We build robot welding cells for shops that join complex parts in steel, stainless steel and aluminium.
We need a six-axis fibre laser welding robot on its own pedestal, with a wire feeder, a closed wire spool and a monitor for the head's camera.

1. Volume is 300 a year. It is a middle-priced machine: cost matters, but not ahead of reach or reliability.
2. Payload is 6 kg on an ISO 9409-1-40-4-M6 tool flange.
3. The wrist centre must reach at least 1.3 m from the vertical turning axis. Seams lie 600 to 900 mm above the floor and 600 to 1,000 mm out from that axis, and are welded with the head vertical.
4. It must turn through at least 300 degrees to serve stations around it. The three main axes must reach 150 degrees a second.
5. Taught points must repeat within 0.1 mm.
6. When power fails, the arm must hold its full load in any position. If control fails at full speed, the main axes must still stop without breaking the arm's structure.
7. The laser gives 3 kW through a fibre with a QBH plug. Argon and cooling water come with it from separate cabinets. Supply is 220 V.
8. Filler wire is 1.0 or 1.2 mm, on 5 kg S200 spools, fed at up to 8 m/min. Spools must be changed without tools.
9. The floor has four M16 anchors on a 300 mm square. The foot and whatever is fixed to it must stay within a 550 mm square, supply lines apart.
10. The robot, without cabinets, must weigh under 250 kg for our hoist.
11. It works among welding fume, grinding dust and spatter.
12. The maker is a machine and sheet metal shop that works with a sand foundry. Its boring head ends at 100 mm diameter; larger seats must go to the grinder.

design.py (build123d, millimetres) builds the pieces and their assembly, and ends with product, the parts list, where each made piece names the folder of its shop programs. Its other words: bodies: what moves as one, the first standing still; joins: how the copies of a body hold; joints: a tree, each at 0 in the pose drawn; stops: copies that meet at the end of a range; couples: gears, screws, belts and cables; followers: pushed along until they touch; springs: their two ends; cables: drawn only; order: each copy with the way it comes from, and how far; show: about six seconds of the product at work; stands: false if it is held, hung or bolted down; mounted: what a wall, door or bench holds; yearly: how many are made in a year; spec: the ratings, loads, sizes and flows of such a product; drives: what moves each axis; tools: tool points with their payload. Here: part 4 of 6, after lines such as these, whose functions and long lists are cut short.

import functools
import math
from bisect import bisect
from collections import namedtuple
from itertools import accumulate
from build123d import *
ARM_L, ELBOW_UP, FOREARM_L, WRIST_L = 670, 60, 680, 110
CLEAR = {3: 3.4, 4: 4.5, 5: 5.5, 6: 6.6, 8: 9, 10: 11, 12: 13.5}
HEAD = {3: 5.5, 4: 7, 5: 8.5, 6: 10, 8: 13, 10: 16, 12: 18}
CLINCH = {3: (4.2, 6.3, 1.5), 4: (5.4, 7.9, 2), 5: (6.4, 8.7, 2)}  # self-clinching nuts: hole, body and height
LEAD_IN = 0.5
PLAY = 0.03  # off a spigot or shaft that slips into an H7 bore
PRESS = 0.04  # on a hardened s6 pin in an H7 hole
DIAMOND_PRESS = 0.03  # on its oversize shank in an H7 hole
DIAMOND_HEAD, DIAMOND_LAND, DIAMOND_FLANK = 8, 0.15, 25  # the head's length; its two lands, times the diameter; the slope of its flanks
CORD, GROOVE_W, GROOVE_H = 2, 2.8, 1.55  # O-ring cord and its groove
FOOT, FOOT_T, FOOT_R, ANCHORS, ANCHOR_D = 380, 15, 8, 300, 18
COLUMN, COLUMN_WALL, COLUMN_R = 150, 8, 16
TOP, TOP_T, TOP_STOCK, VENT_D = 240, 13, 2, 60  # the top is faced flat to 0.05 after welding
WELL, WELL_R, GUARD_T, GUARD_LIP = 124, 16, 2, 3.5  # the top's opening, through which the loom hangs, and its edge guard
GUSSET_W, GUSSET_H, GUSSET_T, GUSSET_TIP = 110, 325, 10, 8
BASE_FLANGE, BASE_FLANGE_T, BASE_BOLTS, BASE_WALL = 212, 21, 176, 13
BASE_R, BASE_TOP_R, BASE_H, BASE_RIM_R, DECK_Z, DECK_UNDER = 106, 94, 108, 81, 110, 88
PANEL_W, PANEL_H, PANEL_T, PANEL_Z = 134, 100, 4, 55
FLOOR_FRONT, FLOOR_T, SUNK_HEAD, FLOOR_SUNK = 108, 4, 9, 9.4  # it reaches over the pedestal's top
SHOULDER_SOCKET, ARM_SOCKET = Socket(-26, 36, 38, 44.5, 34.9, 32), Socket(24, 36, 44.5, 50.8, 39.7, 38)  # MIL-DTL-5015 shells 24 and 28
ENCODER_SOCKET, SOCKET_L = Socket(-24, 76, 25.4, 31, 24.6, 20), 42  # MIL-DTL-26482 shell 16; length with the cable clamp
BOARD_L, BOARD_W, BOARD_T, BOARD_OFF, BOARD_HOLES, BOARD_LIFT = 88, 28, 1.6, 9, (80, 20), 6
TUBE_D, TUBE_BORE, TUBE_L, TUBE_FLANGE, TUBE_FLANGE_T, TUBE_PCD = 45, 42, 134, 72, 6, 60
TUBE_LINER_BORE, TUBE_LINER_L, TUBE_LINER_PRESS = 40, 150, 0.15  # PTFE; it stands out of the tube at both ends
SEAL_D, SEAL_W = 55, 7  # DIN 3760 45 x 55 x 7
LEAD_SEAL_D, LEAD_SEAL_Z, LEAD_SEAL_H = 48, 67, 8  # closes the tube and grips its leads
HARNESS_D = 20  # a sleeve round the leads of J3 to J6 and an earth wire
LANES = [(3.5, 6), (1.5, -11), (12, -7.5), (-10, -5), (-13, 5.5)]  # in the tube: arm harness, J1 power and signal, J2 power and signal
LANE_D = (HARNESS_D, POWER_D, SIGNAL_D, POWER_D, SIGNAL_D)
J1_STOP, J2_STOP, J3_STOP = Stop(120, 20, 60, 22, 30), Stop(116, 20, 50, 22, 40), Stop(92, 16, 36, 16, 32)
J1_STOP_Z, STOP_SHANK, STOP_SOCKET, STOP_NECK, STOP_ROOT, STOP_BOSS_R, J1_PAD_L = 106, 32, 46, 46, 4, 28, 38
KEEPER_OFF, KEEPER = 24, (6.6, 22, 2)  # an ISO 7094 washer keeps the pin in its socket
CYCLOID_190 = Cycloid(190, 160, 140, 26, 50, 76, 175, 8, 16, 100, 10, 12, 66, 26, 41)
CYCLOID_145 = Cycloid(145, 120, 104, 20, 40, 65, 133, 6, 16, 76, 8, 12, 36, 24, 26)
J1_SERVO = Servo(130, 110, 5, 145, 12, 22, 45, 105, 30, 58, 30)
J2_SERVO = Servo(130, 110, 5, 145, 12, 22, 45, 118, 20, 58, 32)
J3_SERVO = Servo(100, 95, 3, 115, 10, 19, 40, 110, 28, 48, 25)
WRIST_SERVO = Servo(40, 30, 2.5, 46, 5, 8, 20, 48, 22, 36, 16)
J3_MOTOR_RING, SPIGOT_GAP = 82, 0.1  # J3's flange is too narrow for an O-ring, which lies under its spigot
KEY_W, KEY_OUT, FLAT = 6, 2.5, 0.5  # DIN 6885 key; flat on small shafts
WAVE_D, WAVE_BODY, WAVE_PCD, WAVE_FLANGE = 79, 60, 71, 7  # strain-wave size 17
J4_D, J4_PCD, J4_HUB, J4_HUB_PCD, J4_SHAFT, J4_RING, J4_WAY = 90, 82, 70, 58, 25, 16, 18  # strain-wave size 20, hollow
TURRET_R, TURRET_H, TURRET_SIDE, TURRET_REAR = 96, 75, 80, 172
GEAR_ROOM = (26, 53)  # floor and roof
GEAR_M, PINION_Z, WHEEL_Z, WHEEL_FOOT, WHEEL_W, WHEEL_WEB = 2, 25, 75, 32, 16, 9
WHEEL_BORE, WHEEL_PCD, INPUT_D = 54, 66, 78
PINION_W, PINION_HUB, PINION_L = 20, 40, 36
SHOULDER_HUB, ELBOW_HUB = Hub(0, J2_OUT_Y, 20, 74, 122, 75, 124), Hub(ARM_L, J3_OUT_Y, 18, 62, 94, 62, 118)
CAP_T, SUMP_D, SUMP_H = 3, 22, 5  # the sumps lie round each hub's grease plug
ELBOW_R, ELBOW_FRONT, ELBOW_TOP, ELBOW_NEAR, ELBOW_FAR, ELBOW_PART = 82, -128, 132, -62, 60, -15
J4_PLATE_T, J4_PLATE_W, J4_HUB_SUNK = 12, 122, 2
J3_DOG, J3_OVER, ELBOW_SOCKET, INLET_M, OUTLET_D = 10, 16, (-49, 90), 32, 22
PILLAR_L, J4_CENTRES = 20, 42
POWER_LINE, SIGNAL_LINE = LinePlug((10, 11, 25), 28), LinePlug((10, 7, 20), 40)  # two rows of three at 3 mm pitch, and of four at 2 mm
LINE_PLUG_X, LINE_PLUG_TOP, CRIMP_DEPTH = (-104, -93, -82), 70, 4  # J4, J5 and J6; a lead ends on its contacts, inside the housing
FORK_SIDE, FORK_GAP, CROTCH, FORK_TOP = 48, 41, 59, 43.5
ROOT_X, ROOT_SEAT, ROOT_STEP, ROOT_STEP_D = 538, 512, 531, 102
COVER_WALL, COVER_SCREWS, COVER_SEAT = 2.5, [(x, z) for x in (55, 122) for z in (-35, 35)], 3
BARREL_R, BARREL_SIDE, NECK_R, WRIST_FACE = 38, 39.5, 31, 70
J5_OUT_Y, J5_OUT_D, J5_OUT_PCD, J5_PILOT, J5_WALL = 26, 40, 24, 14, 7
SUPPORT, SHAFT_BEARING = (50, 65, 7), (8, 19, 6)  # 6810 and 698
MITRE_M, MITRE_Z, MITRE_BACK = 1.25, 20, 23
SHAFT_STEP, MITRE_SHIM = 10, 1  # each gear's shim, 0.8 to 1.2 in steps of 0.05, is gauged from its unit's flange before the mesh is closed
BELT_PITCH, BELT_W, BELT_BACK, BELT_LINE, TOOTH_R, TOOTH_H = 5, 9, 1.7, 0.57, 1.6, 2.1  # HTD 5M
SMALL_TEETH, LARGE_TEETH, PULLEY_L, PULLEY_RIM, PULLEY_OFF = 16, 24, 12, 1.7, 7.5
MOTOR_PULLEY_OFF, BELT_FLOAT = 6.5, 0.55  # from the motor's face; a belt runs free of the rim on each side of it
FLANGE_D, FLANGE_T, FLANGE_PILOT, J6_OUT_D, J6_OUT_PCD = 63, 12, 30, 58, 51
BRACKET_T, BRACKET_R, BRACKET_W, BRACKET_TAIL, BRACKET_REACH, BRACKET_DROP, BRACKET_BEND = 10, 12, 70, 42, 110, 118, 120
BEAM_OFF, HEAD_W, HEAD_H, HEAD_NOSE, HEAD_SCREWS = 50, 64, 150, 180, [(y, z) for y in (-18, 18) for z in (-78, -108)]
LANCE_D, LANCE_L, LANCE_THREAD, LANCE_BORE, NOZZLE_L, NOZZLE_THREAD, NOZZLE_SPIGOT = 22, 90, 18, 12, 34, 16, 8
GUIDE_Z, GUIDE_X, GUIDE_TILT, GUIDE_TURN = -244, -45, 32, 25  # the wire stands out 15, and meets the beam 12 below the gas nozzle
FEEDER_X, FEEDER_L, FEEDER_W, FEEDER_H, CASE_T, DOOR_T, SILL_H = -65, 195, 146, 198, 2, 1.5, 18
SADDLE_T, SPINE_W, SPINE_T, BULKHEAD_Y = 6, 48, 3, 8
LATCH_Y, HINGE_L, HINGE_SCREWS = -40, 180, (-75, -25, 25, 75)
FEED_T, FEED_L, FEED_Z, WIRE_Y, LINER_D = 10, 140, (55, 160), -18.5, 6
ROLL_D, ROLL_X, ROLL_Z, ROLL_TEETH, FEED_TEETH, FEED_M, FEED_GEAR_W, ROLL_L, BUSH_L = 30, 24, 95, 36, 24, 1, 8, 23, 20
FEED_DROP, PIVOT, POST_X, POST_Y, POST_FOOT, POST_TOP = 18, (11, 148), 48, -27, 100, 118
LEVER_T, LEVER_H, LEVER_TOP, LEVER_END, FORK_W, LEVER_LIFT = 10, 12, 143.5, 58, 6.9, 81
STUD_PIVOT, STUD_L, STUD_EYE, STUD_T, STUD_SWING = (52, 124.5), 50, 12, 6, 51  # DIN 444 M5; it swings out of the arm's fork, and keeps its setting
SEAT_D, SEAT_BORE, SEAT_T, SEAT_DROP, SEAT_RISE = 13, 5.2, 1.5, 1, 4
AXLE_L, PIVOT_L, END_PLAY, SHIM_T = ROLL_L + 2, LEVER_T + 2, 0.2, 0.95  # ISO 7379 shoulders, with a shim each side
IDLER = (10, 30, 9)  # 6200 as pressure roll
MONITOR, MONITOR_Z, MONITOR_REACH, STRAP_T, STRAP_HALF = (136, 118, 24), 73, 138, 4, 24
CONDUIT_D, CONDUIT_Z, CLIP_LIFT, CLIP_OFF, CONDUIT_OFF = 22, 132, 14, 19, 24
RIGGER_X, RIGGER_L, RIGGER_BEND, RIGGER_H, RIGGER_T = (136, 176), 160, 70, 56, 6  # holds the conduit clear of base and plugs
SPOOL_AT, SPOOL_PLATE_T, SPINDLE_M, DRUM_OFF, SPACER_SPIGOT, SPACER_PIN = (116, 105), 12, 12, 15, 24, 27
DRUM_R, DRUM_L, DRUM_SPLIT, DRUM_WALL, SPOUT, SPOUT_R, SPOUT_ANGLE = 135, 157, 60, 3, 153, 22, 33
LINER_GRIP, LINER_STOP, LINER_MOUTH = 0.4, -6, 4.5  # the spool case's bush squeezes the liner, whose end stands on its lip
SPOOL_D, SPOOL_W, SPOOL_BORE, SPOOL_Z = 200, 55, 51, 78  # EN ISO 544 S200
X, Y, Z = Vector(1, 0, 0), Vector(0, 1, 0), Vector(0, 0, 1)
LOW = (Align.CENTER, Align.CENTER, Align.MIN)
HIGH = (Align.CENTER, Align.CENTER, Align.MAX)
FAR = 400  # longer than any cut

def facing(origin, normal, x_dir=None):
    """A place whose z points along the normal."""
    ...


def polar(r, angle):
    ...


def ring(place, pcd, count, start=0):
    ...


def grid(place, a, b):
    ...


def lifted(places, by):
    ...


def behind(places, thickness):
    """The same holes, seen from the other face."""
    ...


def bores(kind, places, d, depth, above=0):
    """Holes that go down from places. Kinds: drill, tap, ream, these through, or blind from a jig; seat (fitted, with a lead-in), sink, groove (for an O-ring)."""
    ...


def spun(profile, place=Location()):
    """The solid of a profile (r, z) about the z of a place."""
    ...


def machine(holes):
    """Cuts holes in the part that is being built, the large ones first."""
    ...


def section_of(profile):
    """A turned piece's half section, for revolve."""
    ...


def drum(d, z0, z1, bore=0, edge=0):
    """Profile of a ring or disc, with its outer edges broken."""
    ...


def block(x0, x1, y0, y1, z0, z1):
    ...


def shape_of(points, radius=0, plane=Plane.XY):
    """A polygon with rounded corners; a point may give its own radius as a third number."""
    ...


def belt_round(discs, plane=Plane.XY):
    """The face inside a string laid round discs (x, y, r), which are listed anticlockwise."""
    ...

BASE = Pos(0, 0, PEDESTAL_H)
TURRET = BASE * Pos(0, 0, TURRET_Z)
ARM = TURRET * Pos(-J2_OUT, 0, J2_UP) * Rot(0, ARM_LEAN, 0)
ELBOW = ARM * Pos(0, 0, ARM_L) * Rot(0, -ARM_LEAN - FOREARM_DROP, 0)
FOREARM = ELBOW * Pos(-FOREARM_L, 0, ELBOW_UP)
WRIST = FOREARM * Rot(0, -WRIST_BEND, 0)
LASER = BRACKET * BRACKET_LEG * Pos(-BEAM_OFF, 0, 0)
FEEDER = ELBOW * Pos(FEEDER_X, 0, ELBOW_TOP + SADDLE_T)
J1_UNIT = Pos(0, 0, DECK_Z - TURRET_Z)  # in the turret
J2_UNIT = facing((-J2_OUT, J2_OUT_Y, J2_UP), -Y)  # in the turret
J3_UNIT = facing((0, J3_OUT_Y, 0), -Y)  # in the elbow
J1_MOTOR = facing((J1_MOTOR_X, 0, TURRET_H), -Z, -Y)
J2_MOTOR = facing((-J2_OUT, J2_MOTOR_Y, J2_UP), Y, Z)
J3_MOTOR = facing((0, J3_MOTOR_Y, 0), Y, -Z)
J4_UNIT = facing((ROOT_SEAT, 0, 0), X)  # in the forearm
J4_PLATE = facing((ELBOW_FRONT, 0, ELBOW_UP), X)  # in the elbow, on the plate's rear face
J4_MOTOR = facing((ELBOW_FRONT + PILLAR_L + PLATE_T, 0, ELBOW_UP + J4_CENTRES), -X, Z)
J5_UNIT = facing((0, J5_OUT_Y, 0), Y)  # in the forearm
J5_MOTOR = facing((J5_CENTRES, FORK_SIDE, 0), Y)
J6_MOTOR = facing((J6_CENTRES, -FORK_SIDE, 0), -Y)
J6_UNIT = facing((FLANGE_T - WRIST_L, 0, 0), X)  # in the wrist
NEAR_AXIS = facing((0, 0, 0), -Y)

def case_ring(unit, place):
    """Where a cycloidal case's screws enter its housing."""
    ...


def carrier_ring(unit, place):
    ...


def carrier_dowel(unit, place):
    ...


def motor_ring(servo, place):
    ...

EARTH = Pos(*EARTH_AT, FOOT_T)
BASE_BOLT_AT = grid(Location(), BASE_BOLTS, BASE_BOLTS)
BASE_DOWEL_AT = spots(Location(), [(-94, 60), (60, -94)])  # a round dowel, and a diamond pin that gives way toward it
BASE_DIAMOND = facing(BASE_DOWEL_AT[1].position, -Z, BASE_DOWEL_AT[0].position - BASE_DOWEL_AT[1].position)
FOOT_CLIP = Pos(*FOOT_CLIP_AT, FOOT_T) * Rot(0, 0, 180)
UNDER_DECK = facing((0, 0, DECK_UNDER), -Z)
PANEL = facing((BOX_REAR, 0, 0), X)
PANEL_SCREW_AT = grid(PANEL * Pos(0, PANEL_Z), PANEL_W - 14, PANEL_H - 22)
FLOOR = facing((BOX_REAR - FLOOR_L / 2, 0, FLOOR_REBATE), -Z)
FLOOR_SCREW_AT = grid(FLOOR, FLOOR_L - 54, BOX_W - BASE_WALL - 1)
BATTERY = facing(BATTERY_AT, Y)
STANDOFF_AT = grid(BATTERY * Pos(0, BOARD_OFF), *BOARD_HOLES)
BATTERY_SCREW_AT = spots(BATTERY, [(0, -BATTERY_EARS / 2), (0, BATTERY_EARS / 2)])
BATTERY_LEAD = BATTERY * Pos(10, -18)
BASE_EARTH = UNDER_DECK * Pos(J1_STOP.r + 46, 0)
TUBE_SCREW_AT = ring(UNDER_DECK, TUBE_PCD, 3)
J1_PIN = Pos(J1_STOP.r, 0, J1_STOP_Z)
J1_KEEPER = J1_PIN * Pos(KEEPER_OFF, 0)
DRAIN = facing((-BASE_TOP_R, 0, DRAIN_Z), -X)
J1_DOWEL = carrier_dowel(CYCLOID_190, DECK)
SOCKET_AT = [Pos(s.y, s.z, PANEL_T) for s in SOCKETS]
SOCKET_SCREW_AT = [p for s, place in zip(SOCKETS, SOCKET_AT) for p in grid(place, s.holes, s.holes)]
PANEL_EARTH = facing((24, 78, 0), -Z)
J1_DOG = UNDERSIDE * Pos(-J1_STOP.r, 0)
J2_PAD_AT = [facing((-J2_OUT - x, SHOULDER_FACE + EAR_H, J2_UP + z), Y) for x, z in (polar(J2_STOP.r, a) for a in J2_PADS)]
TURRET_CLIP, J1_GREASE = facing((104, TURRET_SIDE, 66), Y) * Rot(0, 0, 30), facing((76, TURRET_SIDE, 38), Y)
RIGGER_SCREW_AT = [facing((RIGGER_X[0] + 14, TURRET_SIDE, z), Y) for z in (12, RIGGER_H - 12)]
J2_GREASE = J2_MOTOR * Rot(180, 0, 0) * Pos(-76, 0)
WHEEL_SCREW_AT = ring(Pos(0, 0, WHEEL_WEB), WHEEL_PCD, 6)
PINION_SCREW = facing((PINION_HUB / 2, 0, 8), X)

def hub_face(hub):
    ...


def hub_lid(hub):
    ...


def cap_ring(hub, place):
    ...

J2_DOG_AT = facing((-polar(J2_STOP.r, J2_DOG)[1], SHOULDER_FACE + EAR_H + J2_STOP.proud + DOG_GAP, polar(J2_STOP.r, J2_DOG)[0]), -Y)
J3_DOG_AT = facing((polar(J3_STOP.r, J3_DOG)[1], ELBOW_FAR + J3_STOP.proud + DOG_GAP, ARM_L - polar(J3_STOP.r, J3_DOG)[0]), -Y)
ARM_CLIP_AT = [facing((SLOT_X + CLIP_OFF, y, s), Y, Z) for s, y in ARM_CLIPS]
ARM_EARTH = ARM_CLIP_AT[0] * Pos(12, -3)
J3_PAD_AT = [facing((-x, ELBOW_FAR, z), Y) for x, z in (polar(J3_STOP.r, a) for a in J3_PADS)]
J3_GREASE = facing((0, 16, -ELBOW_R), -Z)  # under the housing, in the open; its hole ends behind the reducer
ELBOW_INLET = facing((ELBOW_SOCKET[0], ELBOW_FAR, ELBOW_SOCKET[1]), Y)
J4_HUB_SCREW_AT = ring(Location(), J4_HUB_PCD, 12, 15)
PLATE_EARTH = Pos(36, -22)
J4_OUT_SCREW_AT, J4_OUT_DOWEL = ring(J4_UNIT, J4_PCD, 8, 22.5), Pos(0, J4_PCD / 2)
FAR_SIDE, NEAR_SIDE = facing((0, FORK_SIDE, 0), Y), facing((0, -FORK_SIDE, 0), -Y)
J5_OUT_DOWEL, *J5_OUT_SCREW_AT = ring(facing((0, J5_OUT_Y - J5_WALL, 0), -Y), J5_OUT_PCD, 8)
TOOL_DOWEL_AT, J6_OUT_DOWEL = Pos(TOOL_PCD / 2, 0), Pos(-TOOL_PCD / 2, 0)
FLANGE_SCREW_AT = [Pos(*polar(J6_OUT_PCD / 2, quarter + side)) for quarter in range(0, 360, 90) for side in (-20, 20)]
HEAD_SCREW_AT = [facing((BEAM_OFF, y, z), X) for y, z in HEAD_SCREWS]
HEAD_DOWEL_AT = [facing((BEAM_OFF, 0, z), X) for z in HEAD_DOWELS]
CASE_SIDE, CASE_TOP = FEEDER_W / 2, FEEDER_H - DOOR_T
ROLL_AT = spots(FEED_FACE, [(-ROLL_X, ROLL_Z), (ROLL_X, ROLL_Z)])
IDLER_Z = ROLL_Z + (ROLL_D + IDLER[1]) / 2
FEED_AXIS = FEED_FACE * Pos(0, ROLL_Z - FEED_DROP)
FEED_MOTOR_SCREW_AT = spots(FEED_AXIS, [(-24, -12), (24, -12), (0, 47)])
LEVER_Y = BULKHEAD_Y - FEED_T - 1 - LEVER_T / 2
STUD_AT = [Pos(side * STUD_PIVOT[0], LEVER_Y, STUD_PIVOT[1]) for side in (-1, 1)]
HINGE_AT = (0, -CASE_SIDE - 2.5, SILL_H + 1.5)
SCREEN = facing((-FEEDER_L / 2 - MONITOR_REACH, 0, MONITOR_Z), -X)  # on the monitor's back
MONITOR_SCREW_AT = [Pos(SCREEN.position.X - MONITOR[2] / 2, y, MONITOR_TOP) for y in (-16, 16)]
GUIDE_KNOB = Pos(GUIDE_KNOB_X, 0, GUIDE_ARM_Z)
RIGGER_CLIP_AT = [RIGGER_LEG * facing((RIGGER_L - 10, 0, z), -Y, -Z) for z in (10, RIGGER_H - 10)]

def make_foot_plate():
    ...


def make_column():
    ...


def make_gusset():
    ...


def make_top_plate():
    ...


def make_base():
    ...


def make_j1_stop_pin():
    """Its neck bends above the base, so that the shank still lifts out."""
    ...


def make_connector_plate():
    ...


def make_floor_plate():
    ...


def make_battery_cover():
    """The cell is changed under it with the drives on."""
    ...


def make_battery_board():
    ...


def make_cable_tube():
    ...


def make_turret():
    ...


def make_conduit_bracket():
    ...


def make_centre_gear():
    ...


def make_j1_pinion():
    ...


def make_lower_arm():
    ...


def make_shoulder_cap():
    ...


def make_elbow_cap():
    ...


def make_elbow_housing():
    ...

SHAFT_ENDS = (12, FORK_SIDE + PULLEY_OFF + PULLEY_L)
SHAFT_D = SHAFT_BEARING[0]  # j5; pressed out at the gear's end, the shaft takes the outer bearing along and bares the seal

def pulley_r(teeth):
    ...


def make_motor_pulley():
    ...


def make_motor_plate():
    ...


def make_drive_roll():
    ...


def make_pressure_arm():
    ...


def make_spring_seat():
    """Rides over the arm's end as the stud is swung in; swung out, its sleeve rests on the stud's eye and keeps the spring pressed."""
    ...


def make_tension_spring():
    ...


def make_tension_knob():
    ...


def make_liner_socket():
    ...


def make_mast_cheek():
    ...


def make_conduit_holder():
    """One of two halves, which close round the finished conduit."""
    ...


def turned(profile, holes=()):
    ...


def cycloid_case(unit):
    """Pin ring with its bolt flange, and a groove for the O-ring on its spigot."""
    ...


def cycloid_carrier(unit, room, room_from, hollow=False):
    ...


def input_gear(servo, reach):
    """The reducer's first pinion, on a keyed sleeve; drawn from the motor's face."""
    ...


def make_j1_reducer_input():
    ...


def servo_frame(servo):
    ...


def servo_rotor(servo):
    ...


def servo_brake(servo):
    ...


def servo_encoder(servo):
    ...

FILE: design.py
def flatted(profile, r, z0, z1):
    with BuildPart() as shaft:
        revolve(section_of(profile), Axis.Z)
        add(block(r - FLAT, r + 2, -r, r, z0, z1), mode=Mode.SUBTRACT)
    return shaft.part


J4_HUB_END = FOREARM_L + ELBOW_FRONT - J4_PLATE_T + 3 - ROOT_SEAT
J4_HUB_HOLES = bores("tap", lifted(J4_HUB_SCREW_AT, J4_HUB_END), 5, 11)


def make_j4_reducer_output():
    """Crossed roller bearing's outer ring with the flexspline, and the sleeve that guards the leads."""
    return turned([(J4_WAY / 2, 0), ((J4_D - PLAY) / 2 - LEAD_IN, 0), ((J4_D - PLAY) / 2, LEAD_IN), ((J4_D - PLAY) / 2, J4_RING),
                   (J4_HUB / 2 + 0.05, J4_RING), (J4_HUB / 2 + 0.05, 4), (J4_WAY / 2 + 1, 4), (J4_WAY / 2 + 1, 60), (J4_WAY / 2, 60)],
                  bores("drill", lifted(ring(Location(), J4_PCD, 8, 22.5), J4_RING), CLEAR[4], J4_RING)
                  + bores("ream through", J4_OUT_DOWEL * Pos(0, 0, J4_RING), 4, J4_RING))


def make_j4_reducer_case():
    r = (J4_HUB - PLAY) / 2
    return turned([(23, 4.1), (r, 4.1), (r, J4_HUB_END), (J4_SHAFT / 2 + 0.05, J4_HUB_END), (J4_SHAFT / 2 + 0.05, 16), (23, 16)], J4_HUB_HOLES)


def make_j4_wave_generator():
    r, bore = (J4_SHAFT - 0.01) / 2, J4_WAY / 2 + 1.5
    return flatted([(bore, 5), (22.8, 5), (22.8, 15.9), (r, 15.9), (r, 56), (bore, 56)], J4_SHAFT / 2, 42, 56)


J5_FLANGE_Z = FORK_SIDE - J5_OUT_Y
J5_OUT_FACE = [J5_UNIT.inverse() * p for p in lifted([J5_OUT_DOWEL, *J5_OUT_SCREW_AT], -J5_WALL)]
J5_OUT_HOLES = bores("ream", J5_OUT_FACE[0], 4, 6) + bores("tap", J5_OUT_FACE[1:], 4, 10.5)
J6_FLANGE_Z = WRIST_L - FLANGE_T - WRIST_FACE
J6_OUT_HOLES = bores("tap", [Rot(0, 180, 90) * p for p in FLANGE_SCREW_AT], 3, 9) + bores("ream", Rot(0, 180, 90) * J6_OUT_DOWEL, 4, DIAMOND_HEAD + 1)


def make_j5_reducer_case():
    r, top = (WAVE_BODY - PLAY) / 2, J5_FLANGE_Z + WAVE_FLANGE
    heads = ring(Pos(0, 0, top), WAVE_PCD, 8, 22.5)
    return turned([(J5_OUT_D / 2 + 0.1, 3), (r - 1, 3), (r, 4), (r, J5_FLANGE_Z), (WAVE_D / 2, J5_FLANGE_Z), (WAVE_D / 2, top), (4.05, top),
                   (4.05, 23), (25.05, 23), (25.05, 5), (J5_OUT_D / 2 + 0.1, 5)],
                  bores("sink", heads, 7.3, 4) + bores("drill", heads, CLEAR[4], WAVE_FLANGE))


def make_j5_reducer_output():
    r, pilot = (J5_OUT_D - PLAY) / 2, (J5_PILOT - PLAY) / 2
    return turned([(0, -J5_WALL), (pilot - 1, -J5_WALL), (pilot, 1 - J5_WALL), (pilot, 0), (r, 0), (r, 5.1), (25, 5.1), (25, 22.9), (23, 22.9),
                   (23, 14), (0, 14)], J5_OUT_HOLES)


def make_j5_wave_generator():
    return flatted([(0, 14.1), (22.8, 14.1), (22.8, 22.9), (3.995, 22.9), (3.995, 42), (0, 42)], 4, 30, 42)


def make_j6_reducer_case():
    bore, top = J6_OUT_D / 2 + 0.05, J6_FLANGE_Z
    heads = ring(facing((0, 0, top - 8), -Z), WAVE_PCD, 8, 22.5)
    return turned([(bore, 1), (31.5, 1), (31.5, top - 8), (WAVE_D / 2, top - 8), (WAVE_D / 2, top), (28 - PLAY / 2, top), (28 - PLAY / 2, top + 8),
                   (14, top + 8), (14, 73), (SHAFT_STEP / 2 + 0.05, 73), (SHAFT_STEP / 2 + 0.05, 23), (bore, 23)],
                  bores("sink", heads, 7.3, 4) + bores("drill", heads, CLEAR[4], 8))


def make_j6_reducer_output():
    return turned([(0, -1.8), ((FLANGE_PILOT - PLAY) / 2, -1.8), ((FLANGE_PILOT - PLAY) / 2, 0), (J6_OUT_D / 2, 0), (J6_OUT_D / 2, 22.9), (23, 22.9),
                   (23, 14), (0, 14)], J6_OUT_HOLES)


def make_j6_wave_generator():
    """Its shaft runs in the unit's own bearings; the mitre gear's thrust goes through a shim into its shoulder."""
    end, shoulder = (WRIST_L - FLANGE_T - x for x in (SHAFT_ENDS[0], MITRE_BACK + MITRE_SHIM))
    return flatted([(0, 14.1), (22.8, 14.1), (22.8, 22.9), (SHAFT_STEP / 2, 22.9), (SHAFT_STEP / 2, shoulder), (SHAFT_D / 2, shoulder),
                    (SHAFT_D / 2, end), (0, end)], 4, end - 11, end)


MITRE_HOLES = bores("tap through", facing((10, 0, 19), X), 4, 7)


def make_mitre_gear():
    """Straight teeth that run to the apex, which is the origin."""
    pitch_r, lean, angle, small = MITRE_M * MITRE_Z / 2, math.sqrt(0.5), math.radians(20), 0.68
    cone = pitch_r / lean
    involute = lambda a: math.tan(a) - a
    half = lambda r: r * ((math.pi * MITRE_M / 2 - 0.1) / 2 / cone + involute(angle) - involute(math.acos(min(cone * math.cos(angle) / r, 1))))
    flank = [(pitch_r + h * MITRE_M * lean, half(cone + h * MITRE_M), pitch_r - h * MITRE_M * lean) for h in (-1.6, -0.8, -0.35, 0.1, 0.55, 1)]
    end = flank + [(x, -y, z) for x, y, z in flank[::-1]]
    tooth = Solid.make_loft([Wire.make_polygon([Vector(p) * f for p in end]) for f in (0.99, small + 0.01)], ruled=True)
    root = (pitch_r - 1.25 * MITRE_M * lean, pitch_r + 1.25 * MITRE_M * lean)
    with BuildPart() as gear:
        revolve(section_of([(4, root[1] * small), (root[0] * small, root[1] * small), root, (10, 15), (10, MITRE_BACK), (4, MITRE_BACK)]), Axis.Z)
        add([Rot(0, 0, 360 * k / MITRE_Z) * tooth for k in range(MITRE_Z)])
        machine(MITRE_HOLES)
    return gear.part


def belt(teeth, centres):
    """From the motor's face, toward -x; its teeth lie in the pulleys' grooves and are left out."""
    loop = lambda out: belt_round([(0, 0, pulley_r(SMALL_TEETH) + out), (-centres, 0, pulley_r(teeth) + out)],
                                  Plane.XY.offset(MOTOR_PULLEY_OFF + PULLEY_RIM + BELT_FLOAT))
    with BuildPart() as band:
        extrude(loop(BELT_BACK) - loop(0.02), BELT_W, dir=Z)
    return band.part


def belt_name(teeth, centres):
    return f"toothed belt HTD {round(2 * centres / BELT_PITCH + (teeth + SMALL_TEETH) / 2) * BELT_PITCH}-5M-{BELT_W}"


def bearing_rings(bore, outside, width):
    mid = bore + 0.32 * (outside - bore)
    return turned(drum(mid, 0, width, bore)), turned(drum(outside, 0, width, mid + 0.1, 0.3))


# ======================================================================== Bought units and fittings
HEAD_HOLES = bores("tap", HEAD_SCREW_AT, 6, 12) + bores("ream", HEAD_DOWEL_AT, 5, 8)
GAS_PORT = facing((0, HEAD_W / 2, -135), Y)
CAMERA, FIBRE_Z = (-36, 30), 160
MIRROR_LID, GALVO_AT, GALVO_COVER = facing((-HEAD_W / 2, -8, -100), -X), facing((-6, -HEAD_W / 2, -92), -Y), (40, 58, 26)


def screw_heads(places, d=3):
    """The button heads on a bought unit's covers."""
    head = [(0, 0), (0.95, 0), (0.85, 0.25), (0.45, 0.55), (0.35, 0.55), (0.35, 0.15), (0, 0.15)]
    return [spun([(r * d, z * d) for r, z in head], p) for p in places]


def make_head_body():
    """Galvanometer block with its camera tube and mounting pad."""
    with BuildPart() as head:
        Box(HEAD_W, HEAD_W, HEAD_H, align=HIGH)
        chamfer(edges().filter_by(Axis.Z), 5)
        chamfer(edges().group_by(Axis.Z)[0], 4)
        add(block(HEAD_W / 2, BEAM_OFF, -26, 26, -BRACKET_DROP, -36))
        add(spun([(0, -112), (10, -112), (16, -100), (16, 0), (0, 0)], Pos(*CAMERA)))
        with BuildSketch(Plane(MIRROR_LID)):
            RectangleRounded(34, 76, 4)
        extrude(amount=2)
        add(screw_heads(grid(MIRROR_LID * Pos(0, 0, 2), 24, 66) + grid(facing((0, -HEAD_W / 2, -28), -Y), 40, 36)))
        Cylinder(10, FAR, mode=Mode.SUBTRACT)
        machine(HEAD_HOLES + bores("drill", GAS_PORT, 6, HEAD_W / 2))
    return head.part


def make_collimator():
    """With the QBH socket and the fibre's plug."""
    return turned([(0, 0), (21, 0), (21, 12), (19, 12), (19, 52), (21, 52), (21, 60), (17, 64), (17, 96), (18.5, 96), (18.5, 116), (13, 120),
                   (13, 144), (11, FIBRE_Z), (0, FIBRE_Z)])


def make_focus_ring():
    return turned([(LANCE_BORE / 2, -HEAD_H), (25, -HEAD_H), (25, -HEAD_H - 14), (21, -HEAD_H - 16), (18, -HEAD_NOSE), (LANCE_THREAD / 2, -HEAD_NOSE),
                   (LANCE_THREAD / 2, 12 - HEAD_NOSE), (LANCE_BORE / 2, 12 - HEAD_NOSE)])


def make_galvo_cover():
    with BuildPart() as cover:
        with BuildSketch(Plane(GALVO_AT)):
            RectangleRounded(*GALVO_COVER[:2], 8)
        extrude(amount=GALVO_COVER[2])
        fillet(edges().group_by(Axis.Y)[0], 4)
        add(screw_heads(grid(GALVO_AT * Pos(0, 0, GALVO_COVER[2]), GALVO_COVER[0] - 16, GALVO_COVER[1] - 16)))
    return cover.part


def make_camera():
    return turned([(0, 0), (18, 0), (18, 24), (14, 30), (4, 30), (4, 42), (0, 42)])


def make_window_drawer():
    with BuildPart() as drawer:
        Box(32, 17, 5, align=LOW)
        with GridLocations(20, 1, 2, 1):
            Cylinder(3.5, 10, align=LOW)
    return drawer.part


MONITOR_HOLES = bores("tap", [SCREEN.inverse() * p for p in MONITOR_SCREW_AT], 4, 8)


def make_monitor():
    with BuildPart() as monitor:
        Box(*MONITOR, align=LOW)
        fillet(edges().filter_by(Axis.Z), 4)
        with Locations((0, 0, MONITOR[2])):
            Box(MONITOR[0] - 20, MONITOR[1] - 20, 2, align=HIGH, mode=Mode.SUBTRACT)
        machine(MONITOR_HOLES)
    return monitor.part


def make_screen():
    with BuildPart() as screen:
        with Locations((0, 0, MONITOR[2] - 2)):
            Box(MONITOR[0] - 20, MONITOR[1] - 20, 1, align=LOW)
    return screen.part


FEED_MOTOR = FEED_AXIS * Pos(0, 0, -FEED_T - SPINE_T)
FEED_MOTOR_HOLES = bores("tap", [FEED_MOTOR.inverse() * p for p in lifted(FEED_MOTOR_SCREW_AT, -FEED_T - SPINE_T)], 5, 9)


def make_feed_motor():
    """Disc motor on a flat gearbox."""
    with BuildPart() as motor:
        extrude(belt_round([(0, 0, 36), (0, 32, 30)]), -26)
        add(spun(drum(100, -56, -26, edge=4), Pos(0, 32)))
        Cylinder(10 - PLAY / 2, 10, align=LOW)
        add(spun(drum(10.1, -18, 10)), mode=Mode.SUBTRACT)
        machine(FEED_MOTOR_HOLES)
    return motor.part


def make_feed_shaft():
    return flatted(drum(9.99, -17.9, 31), 5, 14, 31)


def hinge_leaf(screws, way):
    """Half of a piano hinge; the fixed leaf has the pin and every other knuckle."""
    _, y, z = HINGE_AT
    with BuildPart() as leaf:
        add(block(-HINGE_L / 2, HINGE_L / 2, -CASE_SIDE - 1, -CASE_SIDE, *sorted((z + way * 2.6, z + way * 13))))
        for k in range(way > 0, 15, 2):
            x, length = -HINGE_L / 2 + k * HINGE_L / 15 + 0.1, HINGE_L / 15 - 0.2
            add([spun(drum(4.6, 0, length, 2.1 * (way > 0)), facing((x, y, z), X)),
                 block(x, x + length, y + 1.2, y + 2.2, *sorted((z, z + way * 3)))])
        if way < 0:
            add(spun(drum(2, 1 - HINGE_L / 2, HINGE_L / 2 - 1), facing(HINGE_AT, X)))
        machine(bores("drill", lifted(screws, 1), CLEAR[3], 1))
    return leaf.part


TONGUE_Z, TONGUE_T, LATCH_SQUARE = -DOOR_T - SPINE_T - 0.5, 2.5, 5.6
LATCH_HOLES = bores("tap", facing((0, 0, TONGUE_Z - TONGUE_T), -Z), 4, 7)


def make_latch_body():
    return turned([(4.05, 2), (11, 2), (11, 0), (8, 0), (8, TONGUE_Z + 0.1), (4.05, TONGUE_Z + 0.1)])


def make_latch_knob():
    with BuildPart() as knob:
        revolve(section_of([(0, TONGUE_Z), (4, TONGUE_Z), (4, 2.1), (9, 2.1), (9, 4.1), (0, 4.1)]), Axis.Z)
        add([block(-17, 17, -3.5, 3.5, 2.1, 11), block(*[-LATCH_SQUARE / 2, LATCH_SQUARE / 2] * 2, TONGUE_Z - TONGUE_T + 0.2, TONGUE_Z)])
        machine(LATCH_HOLES)
    return knob.part


def make_latch_tongue():
    with BuildPart() as tongue:
        extrude(belt_round([(0, 0, 8), (0, 21, 5)], Plane.XY.offset(TONGUE_Z)), -TONGUE_T)
        Box(LATCH_SQUARE + 0.05, LATCH_SQUARE + 0.05, 20, mode=Mode.SUBTRACT)
    return tongue.part


SPINDLE_TOP = DRUM_L - DRUM_WALL + 1.5  # under the middle bead of the lid
SPINDLE_HOLES = bores("tap", Pos(0, 0, SPINDLE_TOP), 8, 18)
SPINDLE_STUD = (-DRUM_OFF - SPOOL_PLATE_T, -DRUM_OFF + 4)


def make_spindle():
    return turned([(0, SPINDLE_STUD[0]), (SPINDLE_M / 2, SPINDLE_STUD[0]), (SPINDLE_M / 2, DRUM_WALL), (35, DRUM_WALL), (35, DRUM_WALL + 8),
                   (12.4, DRUM_WALL + 8), (12.4, SPOOL_Z - 6), (10, SPOOL_Z - 6),
                   (10, SPOOL_Z + SPOOL_W + 9), (12.4, SPOOL_Z + SPOOL_W + 9), (12.4, SPINDLE_TOP), (0, SPINDLE_TOP)], SPINDLE_HOLES)


def make_spool_hub():
    top = SPOOL_Z + SPOOL_W
    with BuildPart() as hub:
        revolve(section_of([(10.05, SPOOL_Z - 6), (52, SPOOL_Z - 6), (52, SPOOL_Z), (25, SPOOL_Z), (25, top + 9), (10.05, top + 9)]), Axis.Z)
        with Locations((44.5, 0, SPOOL_Z)):
            Cylinder(4.8, 10, align=LOW)  # drives the spool
    return hub.part


def make_wire_spool():
    top = SPOOL_Z + SPOOL_W
    return turned([(SPOOL_BORE / 2, SPOOL_Z), (SPOOL_D / 2, SPOOL_Z), (SPOOL_D / 2, SPOOL_Z + 4), (88, SPOOL_Z + 4), (88, top - 4),
                   (SPOOL_D / 2, top - 4), (SPOOL_D / 2, top), (SPOOL_BORE / 2, top)],
                  bores("sink", facing((44.5, 0, SPOOL_Z), -Z), 10, 12))


def make_socket(size):
    """A wall socket with its key, and the cable clamp at its back."""
    with BuildPart() as socket:
        with BuildSketch():
            RectangleRounded(size.flange, size.flange, 3)
        extrude(amount=3)
        add(spun([(0, -SOCKET_L), (size.clamp / 2, -SOCKET_L), (size.clamp / 2, -28), (size.d / 2, -20), (size.d / 2, 18), (0, 18)]))
        with BuildPart(mode=Mode.SUBTRACT):
            add(spun(drum(size.d - 4, 5, 18)))
            add(block(-1.5, 1.5, size.d / 2 - 4, size.d, 0, 20), mode=Mode.SUBTRACT)
        machine(bores("drill", grid(Pos(0, 0, 3), size.holes, size.holes), CLEAR[3], 3))
    return socket.part


def lead_seal(profile, leads):
    """Slit rubber that closes round leads (x, y, d) whose plugs are already on."""
    with BuildPart() as seal:
        revolve(section_of(profile), Axis.Z)
        for x, y, d in leads:
            with Locations((x, y)):
                Cylinder(d / 2, FAR, mode=Mode.SUBTRACT)
    return seal.part


def stop_pad(stop, length=None):
    return turned(drum(stop.pad, 0, length or stop.proud, stop.pin - 0.4, 1))


def lip_seal(shaft, outside, width):
    lip, wall = shaft / 2 - 0.2, (shaft + outside) / 4
    return turned([(lip, 0.15 * width), (wall, 0.45 * width), (wall, 0), (outside / 2, 0), (outside / 2, width), (lip + 0.7, width), (lip, 0.4 * width)])


def make_tube_liner():
    """From its flange, which lies on the tube's upper end."""
    bore, r = TUBE_LINER_BORE / 2, (TUBE_BORE + TUBE_LINER_PRESS) / 2
    return turned([(bore, -TUBE_LINER_L), (r - LEAD_IN, -TUBE_LINER_L), (r, 1 - TUBE_LINER_L), (r, 0), (TUBE_D / 2 - 0.5, 0), (TUBE_D / 2 - 0.5, 1.5),
                   (r, 1.5), (bore, 0.5)])


def make_edge_guard():
    """A rubber channel on the rim of the top plate's opening."""
    with BuildPart() as guard:
        for out, z, high, mode in ((GUARD_LIP, -GUARD_T, GUARD_T, Mode.ADD), (0, 0, TOP_T, Mode.ADD), (GUARD_LIP, TOP_T, GUARD_T, Mode.ADD),
                                   (-GUARD_T, -GUARD_T, TOP_T + 2 * GUARD_T, Mode.SUBTRACT)):
            with BuildSketch(Plane.XY.offset(z)):
                RectangleRounded(WELL + 2 * out, WELL + 2 * out, WELL_R + out)
            extrude(amount=high, mode=mode)
    return guard.part


def eye_grommet(eye):
    r, rim = eye.hole / 2, eye.hole / 2 + eye.lip
    return turned([(eye.bore / 2, -2), (rim, -2), (rim, 0), (r, 0), (r, SADDLE_T), (rim, SADDLE_T), (rim, SADDLE_T + 2), (eye.bore / 2, SADDLE_T + 2)])


def make_tension_stud():
    with BuildPart() as stud:
        with Locations(facing((0, 0, 0), Y)):
            Cylinder(STUD_EYE / 2, STUD_T)
        Cylinder(2.5, STUD_L, align=LOW)
        with Locations(facing((0, 0, 0), Y)):
            Cylinder(2.55, STUD_T, mode=Mode.SUBTRACT)
    return stud.part


def line_plug(kind, coding):
    """A latching plug in its socket, between two lengths of a loom; its keyway lies to one side, in the middle, or to the other."""
    _, deep, long = kind.size
    with BuildPart() as plug:
        Box(*kind.size, align=HIGH)
        chamfer(edges().filter_by(Axis.Z), 1)
        with Locations((2.5 * (coding - 1), deep / 2)):
            Box(1.2, 1.6, long / 2, align=HIGH, mode=Mode.SUBTRACT)
    return plug.part


def p_clip(d, off):
    """A cushioned clip: its screw at the origin, its cable along x."""
    with BuildPart() as clip:
        add([block(-6, 6, -off, 6, 0, 2), block(-6, 6, -off - 3, 3 - off, 0, CLIP_LIFT)])
        with Locations(facing((0, -off, CLIP_LIFT), X)):
            Cylinder(d / 2 + 2.5, 12)
            Cylinder(d / 2 + 0.2, 12, mode=Mode.SUBTRACT)
        machine(bores("drill", Pos(0, 0, 2), CLEAR[6], 2))
    return clip.part


def hexagon(across_flats, z0, z1):
    return extrude(Pos(0, 0, z0) * shape_of([polar(across_flats / math.sqrt(3), a) for a in range(0, 360, 60)]), z1 - z0, dir=Z, mode=Mode.PRIVATE)


def with_socket(profile, key, top, deep):
    with BuildPart() as screw:
        revolve(section_of(profile), Axis.Z)
        add(hexagon(key, top - deep, top), mode=Mode.SUBTRACT)
    return screw.part


HEX_KEY = {3: 2.5, 4: 3, 5: 4, 6: 5, 8: 6, 10: 8, 12: 10}


def shank(d, length):
    tip = min(0.12 * d, 0.6)
    return [(0, -length), (d / 2 - tip, -length), (d / 2, tip - length), (d / 2, 0)]


@functools.cache
def cap_screw(d, length):
    return with_socket([*shank(d, length), (HEAD[d] / 2, 0), (HEAD[d] / 2, 0.9 * d), (HEAD[d] / 2 - 0.08 * d, d), (0, d)], HEX_KEY[d], d, 0.55 * d)


@functools.cache
def button_screw(d, length):
    return with_socket([*shank(d, length), (0.95 * d, 0), (0.95 * d, 0.08 * d), (0.86 * d, 0.22 * d), (0.4 * d, 0.55 * d), (0, 0.55 * d)], 0.6 * d,
                       0.55 * d, 0.33 * d)


@functools.cache
def set_screw(d, length):
    return with_socket([*shank(d, length), (0, 0)], d / 2, 0, min(d / 2, length / 2))


@functools.cache
def sunk_screw(d, length):
    return with_socket([*shank(d, length)[:-1], (d / 2, d / 2 - SUNK_HEAD / 2), (SUNK_HEAD / 2, 0), (0, 0)], 2.5, 0, 1.9)


SHOULDERS = {8: (6, 11, 13, 5.5), 5: (4, 7, 9, 4)}  # thread and its length, head and its height


def shoulder_screw(nominal, d=8):
    length, r, (m, thread_l, head, high) = nominal + END_PLAY, (d - PLAY) / 2, SHOULDERS[d]
    return with_socket([*[(x, z - length) for x, z in shank(m, thread_l)], (r, -length), (r, 0), (head / 2, 0), (head / 2, high), (0, high)], d / 2,
                       high, high / 2)


def nut(d, across_flats, high):
    with BuildPart() as part:
        add(hexagon(across_flats, 0, high))
        Cylinder(d / 2, 3 * high, mode=Mode.SUBTRACT)
    return part.part


def lock_nut(d):
    across_flats, high, collar, top = {3: (5.5, 2.4, 5.2, 4), 5: (8, 4.7, 7.5, 6.2)}[d]
    with BuildPart() as part:
        add([hexagon(across_flats, 0, high), spun(drum(collar, high, top))])
        Cylinder(d / 2, 3 * top, mode=Mode.SUBTRACT)
    return part.part


@functools.cache
def clinch_nut(d):
    hole, across, high = CLINCH[d]
    return turned([(d / 2, -0.9), (hole / 2, -0.9), (hole / 2, 0), (across / 2, 0), (across / 2, high), (d / 2, high)])


def make_liner_fitting():
    with BuildPart() as fitting:
        add([hexagon(12, 0, 6), spun([(0, -6), (3, -6), (3, 6), (5.8, 6), (5.8, 16), (4.5, 16), (4.5, 17), (5.8, 17), (5.8, 18), (0, 18)])])
        machine(bores("sink", Pos(0, 0, 18), LINER_D + 0.1, 14) + bores("drill", Pos(0, 0, 4), 2.5, 10))
    return fitting.part


def make_liner_outlet():
    grip, mouth = (LINER_D - LINER_GRIP) / 2, LINER_MOUTH / 2
    return turned([(mouth, -8), (5.8, -8), (7, -4.4), (6.25, -4.4), (6.25, 0.8), (13, 0.8), (13, 12), (7, 14), (7, 22), (grip + 0.5, 22), (grip, 20),
                   (grip, LINER_STOP), (mouth, LINER_STOP)])


def washer(bore, outside, thick):
    return turned(drum(outside, 0, thick, bore))


def dowel(d, length):
    return turned(drum(d, 0, length, edge=d / 10))


def diamond_pin(d, shank_l):
    """A locating pin whose round shank lies along +z. Its head, below z = 0, bears on two lands only, and gives way along x."""
    r, edge, land, slope = d / 2, d / 10, d * DIAMOND_LAND / 2, math.tan(math.radians(DIAMOND_FLANK))
    head, seat, tip = r - PLAY / 2, r + DIAMOND_PRESS / 2, math.sqrt(r * r - land * land) + land / slope
    with BuildPart() as pin:
        revolve(section_of([(0, -DIAMOND_HEAD), (head - edge, -DIAMOND_HEAD), (head, edge - DIAMOND_HEAD), (head, 0), (seat, 0),
                            (seat, shank_l - edge), (seat - edge, shank_l), (0, shank_l)]), Axis.Z)
        with BuildSketch():
            Circle(d)
            Polygon((tip * slope, 0), (0, tip), (-tip * slope, 0), (0, -tip), align=None, mode=Mode.SUBTRACT)
        extrude(amount=-DIAMOND_HEAD, mode=Mode.SUBTRACT)
    return pin.part

def o_ring(centre_d):
    with BuildPart() as seal:
        Torus(centre_d / 2, CORD / 2)
    return seal.part


def make_pillar(d, length, deep):
    with BuildPart() as pillar:
        add([hexagon(HEAD[d], 0, length), spun(shank(d, 6) + [(0, 0)])])
        machine(bores("sink", Pos(0, 0, length), d, deep))
    return pillar.part


def make_grease_nipple():
    with BuildPart() as nipple:
        add([hexagon(7, 0, 3), spun([*shank(6, 5.5), (2, 0), (2, 6), (3.2, 7.5), (2.2, 10), (0, 10)])])
    return nipple.part


def make_gland():
    with BuildPart() as gland:
        add([hexagon(15, 0, 3.5), spun([(0, -8), (6, -8), (6, 5.5), (8.4, 5.5), (8.4, 16), (6, 22), (0, 22)])])
        Cylinder(3.3, 60, mode=Mode.SUBTRACT)
    return gland.part


def star_knob(d, length, across, high):
    with BuildPart() as knob:
        revolve(section_of([*shank(d, length), (d + 2, 0), (d + 2, high / 2), (across / 2, high / 2), (across / 2, high - 2), (across / 2 - 2, high),
                            (0, high)]), Axis.Z)
        with PolarLocations(across * 0.58, 7):
            Cylinder(across / 7, 3 * high, mode=Mode.SUBTRACT)
    return knob.part


# ======================================================================== Assembly
def at(frame, places, by=0):
    """Places of a link, raised by the thickness of what is clamped."""
    return [frame * p for p in lifted(places, by)]


J1, J2, J3 = TURRET * J1_UNIT, TURRET * J2_UNIT, ELBOW * J3_UNIT
M1, M2, M3 = TURRET * J1_MOTOR, TURRET * J2_MOTOR, ELBOW * J3_MOTOR
M4, M5, M6 = ELBOW * J4_MOTOR, FOREARM * J5_MOTOR, FOREARM * J6_MOTOR
J1_ROTOR = M1 * Rot(0, 0, -90)  # a gap of the pinion faces the centre gear
PINION = J1_ROTOR * Pos(0, 0, TURRET_H - WHEEL_FOOT + 2 - PINION_L)
WHEEL = TURRET * Pos(0, 0, WHEEL_FOOT)
J4, J5, J6 = FOREARM * J4_UNIT, FOREARM * J5_UNIT, WRIST * J6_UNIT
J4_WALL, NEAR = ELBOW * J4_PLATE, WRIST * NEAR_AXIS
J6_MITRE = WRIST * facing((0, 0, 0), -X) * Rot(0, 0, 180 / MITRE_Z)
J6_INPUT = J6 * Rot(0, 0, -180 / MITRE_Z)
MOTOR_PULLEYS = [m * Pos(0, 0, MOTOR_PULLEY_OFF) for m in (M4, M5, M6)]
DRIVEN = Pos(0, 0, PULLEY_OFF + PULLEY_L + 0.5) * Rot(180, 0, 0)  # from the plane of the motor's face, with the rim outward
J4_PULLEY = M4 * Pos(-J4_CENTRES, 0) * DRIVEN * Rot(0, 0, -90)
J5_PULLEY = FOREARM * FAR_SIDE * DRIVEN
J6_PULLEY = NEAR * Pos(0, 0, FORK_SIDE) * DRIVEN
CONNECTORS = BASE * PANEL
BOARD = BASE * BATTERY * Pos(0, BOARD_OFF, BOARD_LIFT)
ROLLS = [FEEDER * p * Pos(0, 0, 1) for p in ROLL_AT]
FEED_PINION = FEEDER * FEED_AXIS * Pos(0, 0, 1)
FEED_MESH = math.degrees(math.atan2(FEED_DROP, ROLL_X))
ROLL_TURNS = [(mesh * (1 + FEED_TEETH / ROLL_TEETH) + 180 / ROLL_TEETH) % (360 / ROLL_TEETH) for mesh in (180 - FEED_MESH, FEED_MESH)]
LEVERS = [FEEDER * facing((0, LEVER_Y, 0), Y, -X), FEEDER * facing((0, LEVER_Y, 0), -Y)]
IDLERS = [FEEDER * facing((side * ROLL_X, LEVER_Y - LEVER_T / 2 - 1, IDLER_Z), -Y) for side in (-1, 1)]
STUDS = at(FEEDER, STUD_AT)
SEATS = lifted(STUDS, LEVER_TOP - STUD_PIVOT[1])
SPRINGS = lifted(SEATS, SEAT_T)
GUIDE_ARM = ELBOW * GUIDE_KNOB
POWER_LINES, SIGNAL_LINES = ([ELBOW * Pos(x, kind.y, LINE_PLUG_TOP) for x in LINE_PLUG_X] for kind in (POWER_LINE, SIGNAL_LINE))
CLAMP = LASER * Pos(0, 0, GUIDE_Z) * Rot(0, 0, GUIDE_TURN)
LANCE = LASER * Pos(0, 0, -HEAD_NOSE)
PLUG_AT = facing((-935, 60, 925), (0.85, 0, -0.53))  # the loose plug of the camera's spare video output

if __name__ == "__main__":
    gusset, holder, cheek, drawer, roll, lever = make_gusset(), make_conduit_holder(), make_mast_cheek(), make_window_drawer(), make_drive_roll(), make_pressure_arm()
    wrist_frame, wrist_rotor, wrist_brake, wrist_encoder = (f(WRIST_SERVO) for f in (servo_frame, servo_rotor, servo_brake, servo_encoder))
    motor_plate, motor_pulley, mitre, pillar, nipple, gland = make_motor_plate(), make_motor_pulley(), make_mitre_gear(), make_pillar(4, PILLAR_L, 9), make_grease_nipple(), make_gland()
    spring, knob, liner_socket, clip = make_tension_spring(), make_tension_knob(), make_liner_socket(), p_clip(HARNESS_D, CLIP_OFF)
    support, small, idler = bearing_rings(*SUPPORT), bearing_rings(*SHAFT_BEARING), bearing_rings(*IDLER)
    stud, seat, standoff, conduit_clip = make_tension_stud(), make_spring_seat(), make_pillar(3, BOARD_LIFT, 4.5), p_clip(CONDUIT_D, CONDUIT_OFF)
    large_pin, small_pin = dowel(J2_STOP.pin + PRESS, J2_STOP.length), dowel(J3_STOP.pin + PRESS, J3_STOP.length)
    carrier_pin, output_pin = diamond_pin(8, 12), diamond_pin(4, 8)
    sunk = lambda stop: Pos(0, 0, stop.proud - stop.length)
    clips = [TURRET * TURRET_CLIP, *at(ARM, ARM_CLIP_AT)]
    conduit_clips = [FOOT_CLIP, *at(TURRET, RIGGER_CLIP_AT)]
    earths = [CONNECTORS * PANEL_EARTH, J4_WALL * PLATE_EARTH, BASE * BASE_EARTH, ARM * ARM_EARTH]
    squeeze = GROOVE_H - CORD / 2 + 0.05
    assembly = Compound(children=[
        Location() * make_foot_plate(),  # Foot plate-1
        Pos(0, 0, FOOT_T) * make_column(),  # Column-1
        *[Rot(0, 0, a) * facing((COLUMN / 2, GUSSET_T / 2, FOOT_T), -Y) * gusset for a in range(0, 360, 90)],  # Gusset
        BASE * Pos(0, 0, -TOP_T) * make_top_plate(),  # Top plate-1
        BASE * Pos(0, 0, -TOP_T) * make_edge_guard(),  # Edge guard-1
        EARTH * cap_screw(8, 12),  # Earth screw-1
        BASE * BASE_DOWEL_AT[0] * Pos(0, 0, -12) * dowel(8, 20),  # Base dowel-1
        BASE * BASE_DIAMOND * carrier_pin,  # Base diamond pin-1
        BASE * make_base(),  # Base-1
        *[p * washer(13, 24, 2.5) for p in at(BASE, BASE_BOLT_AT, BASE_FLANGE_T - 2)],  # Base washer
        *[p * cap_screw(12, 35) for p in at(BASE, BASE_BOLT_AT, BASE_FLANGE_T + 0.5)],  # Base bolt
        CONNECTORS * make_connector_plate(),  # Connector plate-1
        *[p * cap_screw(5, 12) for p in at(BASE, PANEL_SCREW_AT, PANEL_T)],  # Connector plate screw
        *[p * washer(4.3, 8, 0.5) for p in earths],  # Earth lock washer
        *[p * washer(4.3, 8, 0.8) for p in lifted(earths, 0.5)],  # Ring terminal
        *[p * cap_screw(4, 6) for p in lifted(earths, 1.3)],  # Bonding screw
        CONNECTORS * SOCKET_AT[0] * make_socket(SHOULDER_SOCKET),  # Base socket-1
        CONNECTORS * SOCKET_AT[1] * make_socket(ARM_SOCKET),  # Arm socket-1
        CONNECTORS * SOCKET_AT[2] * make_socket(ENCODER_SOCKET),  # Encoder socket-1
        *[p * cap_screw(3, 6) for p in at(CONNECTORS, SOCKET_SCREW_AT, 3)],  # Socket screw
        *[p * standoff for p in at(BASE, STANDOFF_AT)],  # Standoff
        BOARD * make_battery_board(),  # Battery board-1
        *[p * button_screw(3, 5) for p in grid(BOARD * Pos(0, 0, BOARD_T), *BOARD_HOLES)],  # Board screw
        BASE * BATTERY_LEAD * turned([(1.5, -8), (4.2, -8), (4.2, 0), (6, 0), (5, 2), (1.5, 2)]),  # Battery grommet-1
        BASE * BATTERY * make_battery_cover(),  # Battery cover-1
        *[p * button_screw(4, 8) for p in at(BASE, BATTERY_SCREW_AT, COVER_SEAT)],  # Battery cover screw
        BASE * FLOOR * make_floor_plate(),  # Floor plate-1
        *[p * sunk_screw(4, 12) for p in at(BASE, FLOOR_SCREW_AT, FLOOR_T - 0.2)],  # Floor screw
        BASE * DRAIN * set_screw(8, 8),  # Drain plug-1
        BASE * UNDER_DECK * Pos(0, 0, -squeeze) * o_ring(TUBE_D + CORD),  # Tube O ring-1
        BASE * Pos(0, 0, DECK_UNDER) * make_cable_tube(),  # Cable tube-1
        *[p * cap_screw(5, 16) for p in at(BASE, TUBE_SCREW_AT, TUBE_FLANGE_T)],  # Tube screw
        BASE * Pos(0, 0, DECK_UNDER + TUBE_L) * make_tube_liner(),  # Tube liner-1
        BASE * J1_PIN * make_j1_stop_pin(),  # J1 stop pin-1
        BASE * J1_KEEPER * washer(*KEEPER),  # Keeper washer-1
        BASE * J1_KEEPER * Pos(0, 0, KEEPER[2]) * cap_screw(6, 12),  # Keeper screw-1
        BASE * J1_PIN * Pos(0, 0, STOP_ROOT) * stop_pad(J1_STOP, J1_PAD_L),  # Stop pad-1
        *[p * stop_pad(J2_STOP) for p in at(TURRET, J2_PAD_AT)],  # J2 stop pad
        *[p * stop_pad(J3_STOP) for p in at(ELBOW, J3_PAD_AT)],  # J3 stop pad
        *[p * sunk(J2_STOP) * large_pin for p in at(TURRET, J2_PAD_AT) + [ARM * J2_DOG_AT]],  # Stop pin
        *[p * sunk(J3_STOP) * small_pin for p in at(ELBOW, J3_PAD_AT) + [ARM * J3_DOG_AT]],  # J3 stop pin
        TURRET * J1_DOG * sunk(J1_STOP) * dowel(J1_STOP.pin + PRESS, J1_STOP.length),  # Stop dog-1
        # J1
        J1 * cycloid_carrier(CYCLOID_190, INPUT_D + 0.1, 26.9, hollow=True),  # J1 reducer carrier-1
        J1 * cycloid_case(CYCLOID_190),  # J1 reducer case-1
        J1 * make_j1_reducer_input(),  # J1 reducer input-1
        *[p * cap_screw(10, 40) for p in at(BASE, carrier_ring(CYCLOID_190, UNDER_DECK))],  # J1 carrier screw
        *[p * cap_screw(8, 40) for p in at(TURRET, case_ring(CYCLOID_190, J1_UNIT), CYCLOID_190.seat - CYCLOID_190.front)],  # J1 case screw
        *[p * carrier_pin for p in (BASE * J1_DOWEL, ARM * carrier_dowel(CYCLOID_190, hub_face(SHOULDER_HUB)), ARM * carrier_dowel(CYCLOID_145, hub_face(ELBOW_HUB)))],  # Carrier dowel
        *[p * Pos(0, 0, squeeze) * o_ring(CYCLOID_190.ring) for p in (J1, J2)],  # Large carrier O ring
        *[p * Pos(0, 0, CYCLOID_190.seat + 6) * o_ring(CYCLOID_190.body - 2) for p in (J1, J2)],  # Large case O ring
        TURRET * make_turret(),  # Turret-1
        TURRET * Pos(0, 0, GEAR_ROOM[1]) * lip_seal(TUBE_D, SEAL_D, SEAL_W),  # Tube seal-1
        TURRET * Pos(0, 0, LEAD_SEAL_Z) * lead_seal(drum(LEAD_SEAL_D + 1.6, 0, LEAD_SEAL_H, edge=1), [(*p, d) for p, d in zip(LANES, LANE_D)]),  # Lead seal-1
        WHEEL * make_centre_gear(),  # Centre gear-1
        *[p * cap_screw(5, 20) for p in at(WHEEL, WHEEL_SCREW_AT)],  # Centre gear screw
        M1 * servo_frame(J1_SERVO),  # J1 stator-1
        J1_ROTOR * servo_rotor(J1_SERVO),  # J1 rotor-1
        M1 * servo_brake(J1_SERVO),  # J1 brake-1
        M1 * servo_encoder(J1_SERVO),  # J1 encoder-1
        PINION * make_j1_pinion(),  # J1 pinion-1
        PINION * PINION_SCREW * Pos(0, 0, J1_SERVO.shaft / 2 + KEY_OUT + 6 - PINION_HUB / 2) * set_screw(6, 6),  # Pinion screw-1
        *[p * Pos(0, 0, squeeze) * o_ring(J1_SERVO.spigot + CORD) for p in (M1, M2)],  # Large motor O ring
        *[p * cap_screw(8, 25) for m, s in ((M1, J1_SERVO), (M2, J2_SERVO), (M3, J3_SERVO)) for p in lifted(motor_ring(s, m), s.flange)],  # Motor screw
        *[p * nipple for p in (*at(TURRET, [J1_GREASE, J2_GREASE]), ELBOW * J3_GREASE)],  # Grease nipple
        # J2
        J2 * cycloid_case(CYCLOID_190),  # J2 reducer case-1
        ARM * hub_face(SHOULDER_HUB) * cycloid_carrier(CYCLOID_190, 37, 46),  # J2 reducer carrier-1
        M2 * input_gear(J2_SERVO, 92),  # J2 input gear-1
        *[p * cap_screw(8, 40) for p in at(TURRET, case_ring(CYCLOID_190, J2_UNIT), CYCLOID_190.seat - CYCLOID_190.front)],  # J2 case screw
        M2 * servo_frame(J2_SERVO),  # J2 stator-1
        M2 * servo_rotor(J2_SERVO),  # J2 rotor-1
        M2 * servo_brake(J2_SERVO),  # J2 brake-1
        M2 * servo_encoder(J2_SERVO),  # J2 encoder-1
        *[m * Pos(0, 0, s.shaft_l + 20) * cap_screw(6, 30) for m, s in ((M2, J2_SERVO), (M3, J3_SERVO))],  # Input gear screw
        ARM * make_lower_arm(),  # Lower arm-1
        *[p * cap_screw(10, 40) for p in at(ARM, behind(carrier_ring(CYCLOID_190, hub_face(SHOULDER_HUB)), SHOULDER_HUB.wall))],  # J2 carrier screw
        *[ARM * hub_lid(h) * Pos(0, 0, h.out_y + h.wall - SUMP_H - h.face) * cap_screw(8, 10) for h in (SHOULDER_HUB, ELBOW_HUB)],  # Grease plug
        ARM * hub_lid(SHOULDER_HUB) * make_shoulder_cap(),  # Shoulder cap-1
        ARM * hub_lid(ELBOW_HUB) * make_elbow_cap(),  # Elbow cap-1
        *[p * button_screw(5, 10) for h in (SHOULDER_HUB, ELBOW_HUB) for p in at(ARM, cap_ring(h, hub_lid(h)), CAP_T)],  # Cap screw
        *[p * clip for p in clips],  # Harness clip
        TURRET * make_conduit_bracket(),  # Conduit bracket-1
        *[p * cap_screw(8, 20) for p in at(TURRET, RIGGER_SCREW_AT, RIGGER_T)],  # Conduit bracket screw
        *[p * conduit_clip for p in conduit_clips],  # Conduit clip
        *[p * cap_screw(6, 10) for p in lifted(clips + conduit_clips, 2)],  # Clip screw
        # J3
        ARM * hub_face(ELBOW_HUB) * cycloid_carrier(CYCLOID_145, 37, 41),  # J3 reducer carrier-1
        J3 * cycloid_case(CYCLOID_145),  # J3 reducer case-1
        M3 * input_gear(J3_SERVO, 84),  # J3 input gear-1
        *[p * cap_screw(8, 30) for p in at(ARM, behind(carrier_ring(CYCLOID_145, hub_face(ELBOW_HUB)), ELBOW_HUB.wall))],  # J3 carrier screw
        *[p * cap_screw(6, 35) for p in at(ELBOW, case_ring(CYCLOID_145, J3_UNIT), CYCLOID_145.seat - CYCLOID_145.front)],  # J3 case screw
        J3 * Pos(0, 0, squeeze) * o_ring(CYCLOID_145.ring),  # J3 carrier O ring-1
        J3 * Pos(0, 0, CYCLOID_145.seat + 6) * o_ring(CYCLOID_145.body - 2),  # J3 case O ring-1
        M3 * Pos(0, 0, J3_SERVO.spigot_h + squeeze) * o_ring(J3_MOTOR_RING),  # J3 motor O ring-1
        ELBOW * make_elbow_housing(),  # Elbow housing-1
        M3 * servo_frame(J3_SERVO),  # J3 stator-1
        M3 * servo_rotor(J3_SERVO),  # J3 rotor-1
        M3 * servo_brake(J3_SERVO),  # J3 brake-1
        M3 * servo_encoder(J3_SERVO),  # J3 encoder-1
        ELBOW * ELBOW_INLET * lead_seal([(0, -14), (INLET_M / 2, -14), (INLET_M / 2, 0), (20, 0), (20, 5), (17, 5), (17, 10), (19, 10), (19, 22), (13, 30), (0, 30)], [(0, 0, HARNESS_D)]),  # Harness gland-1
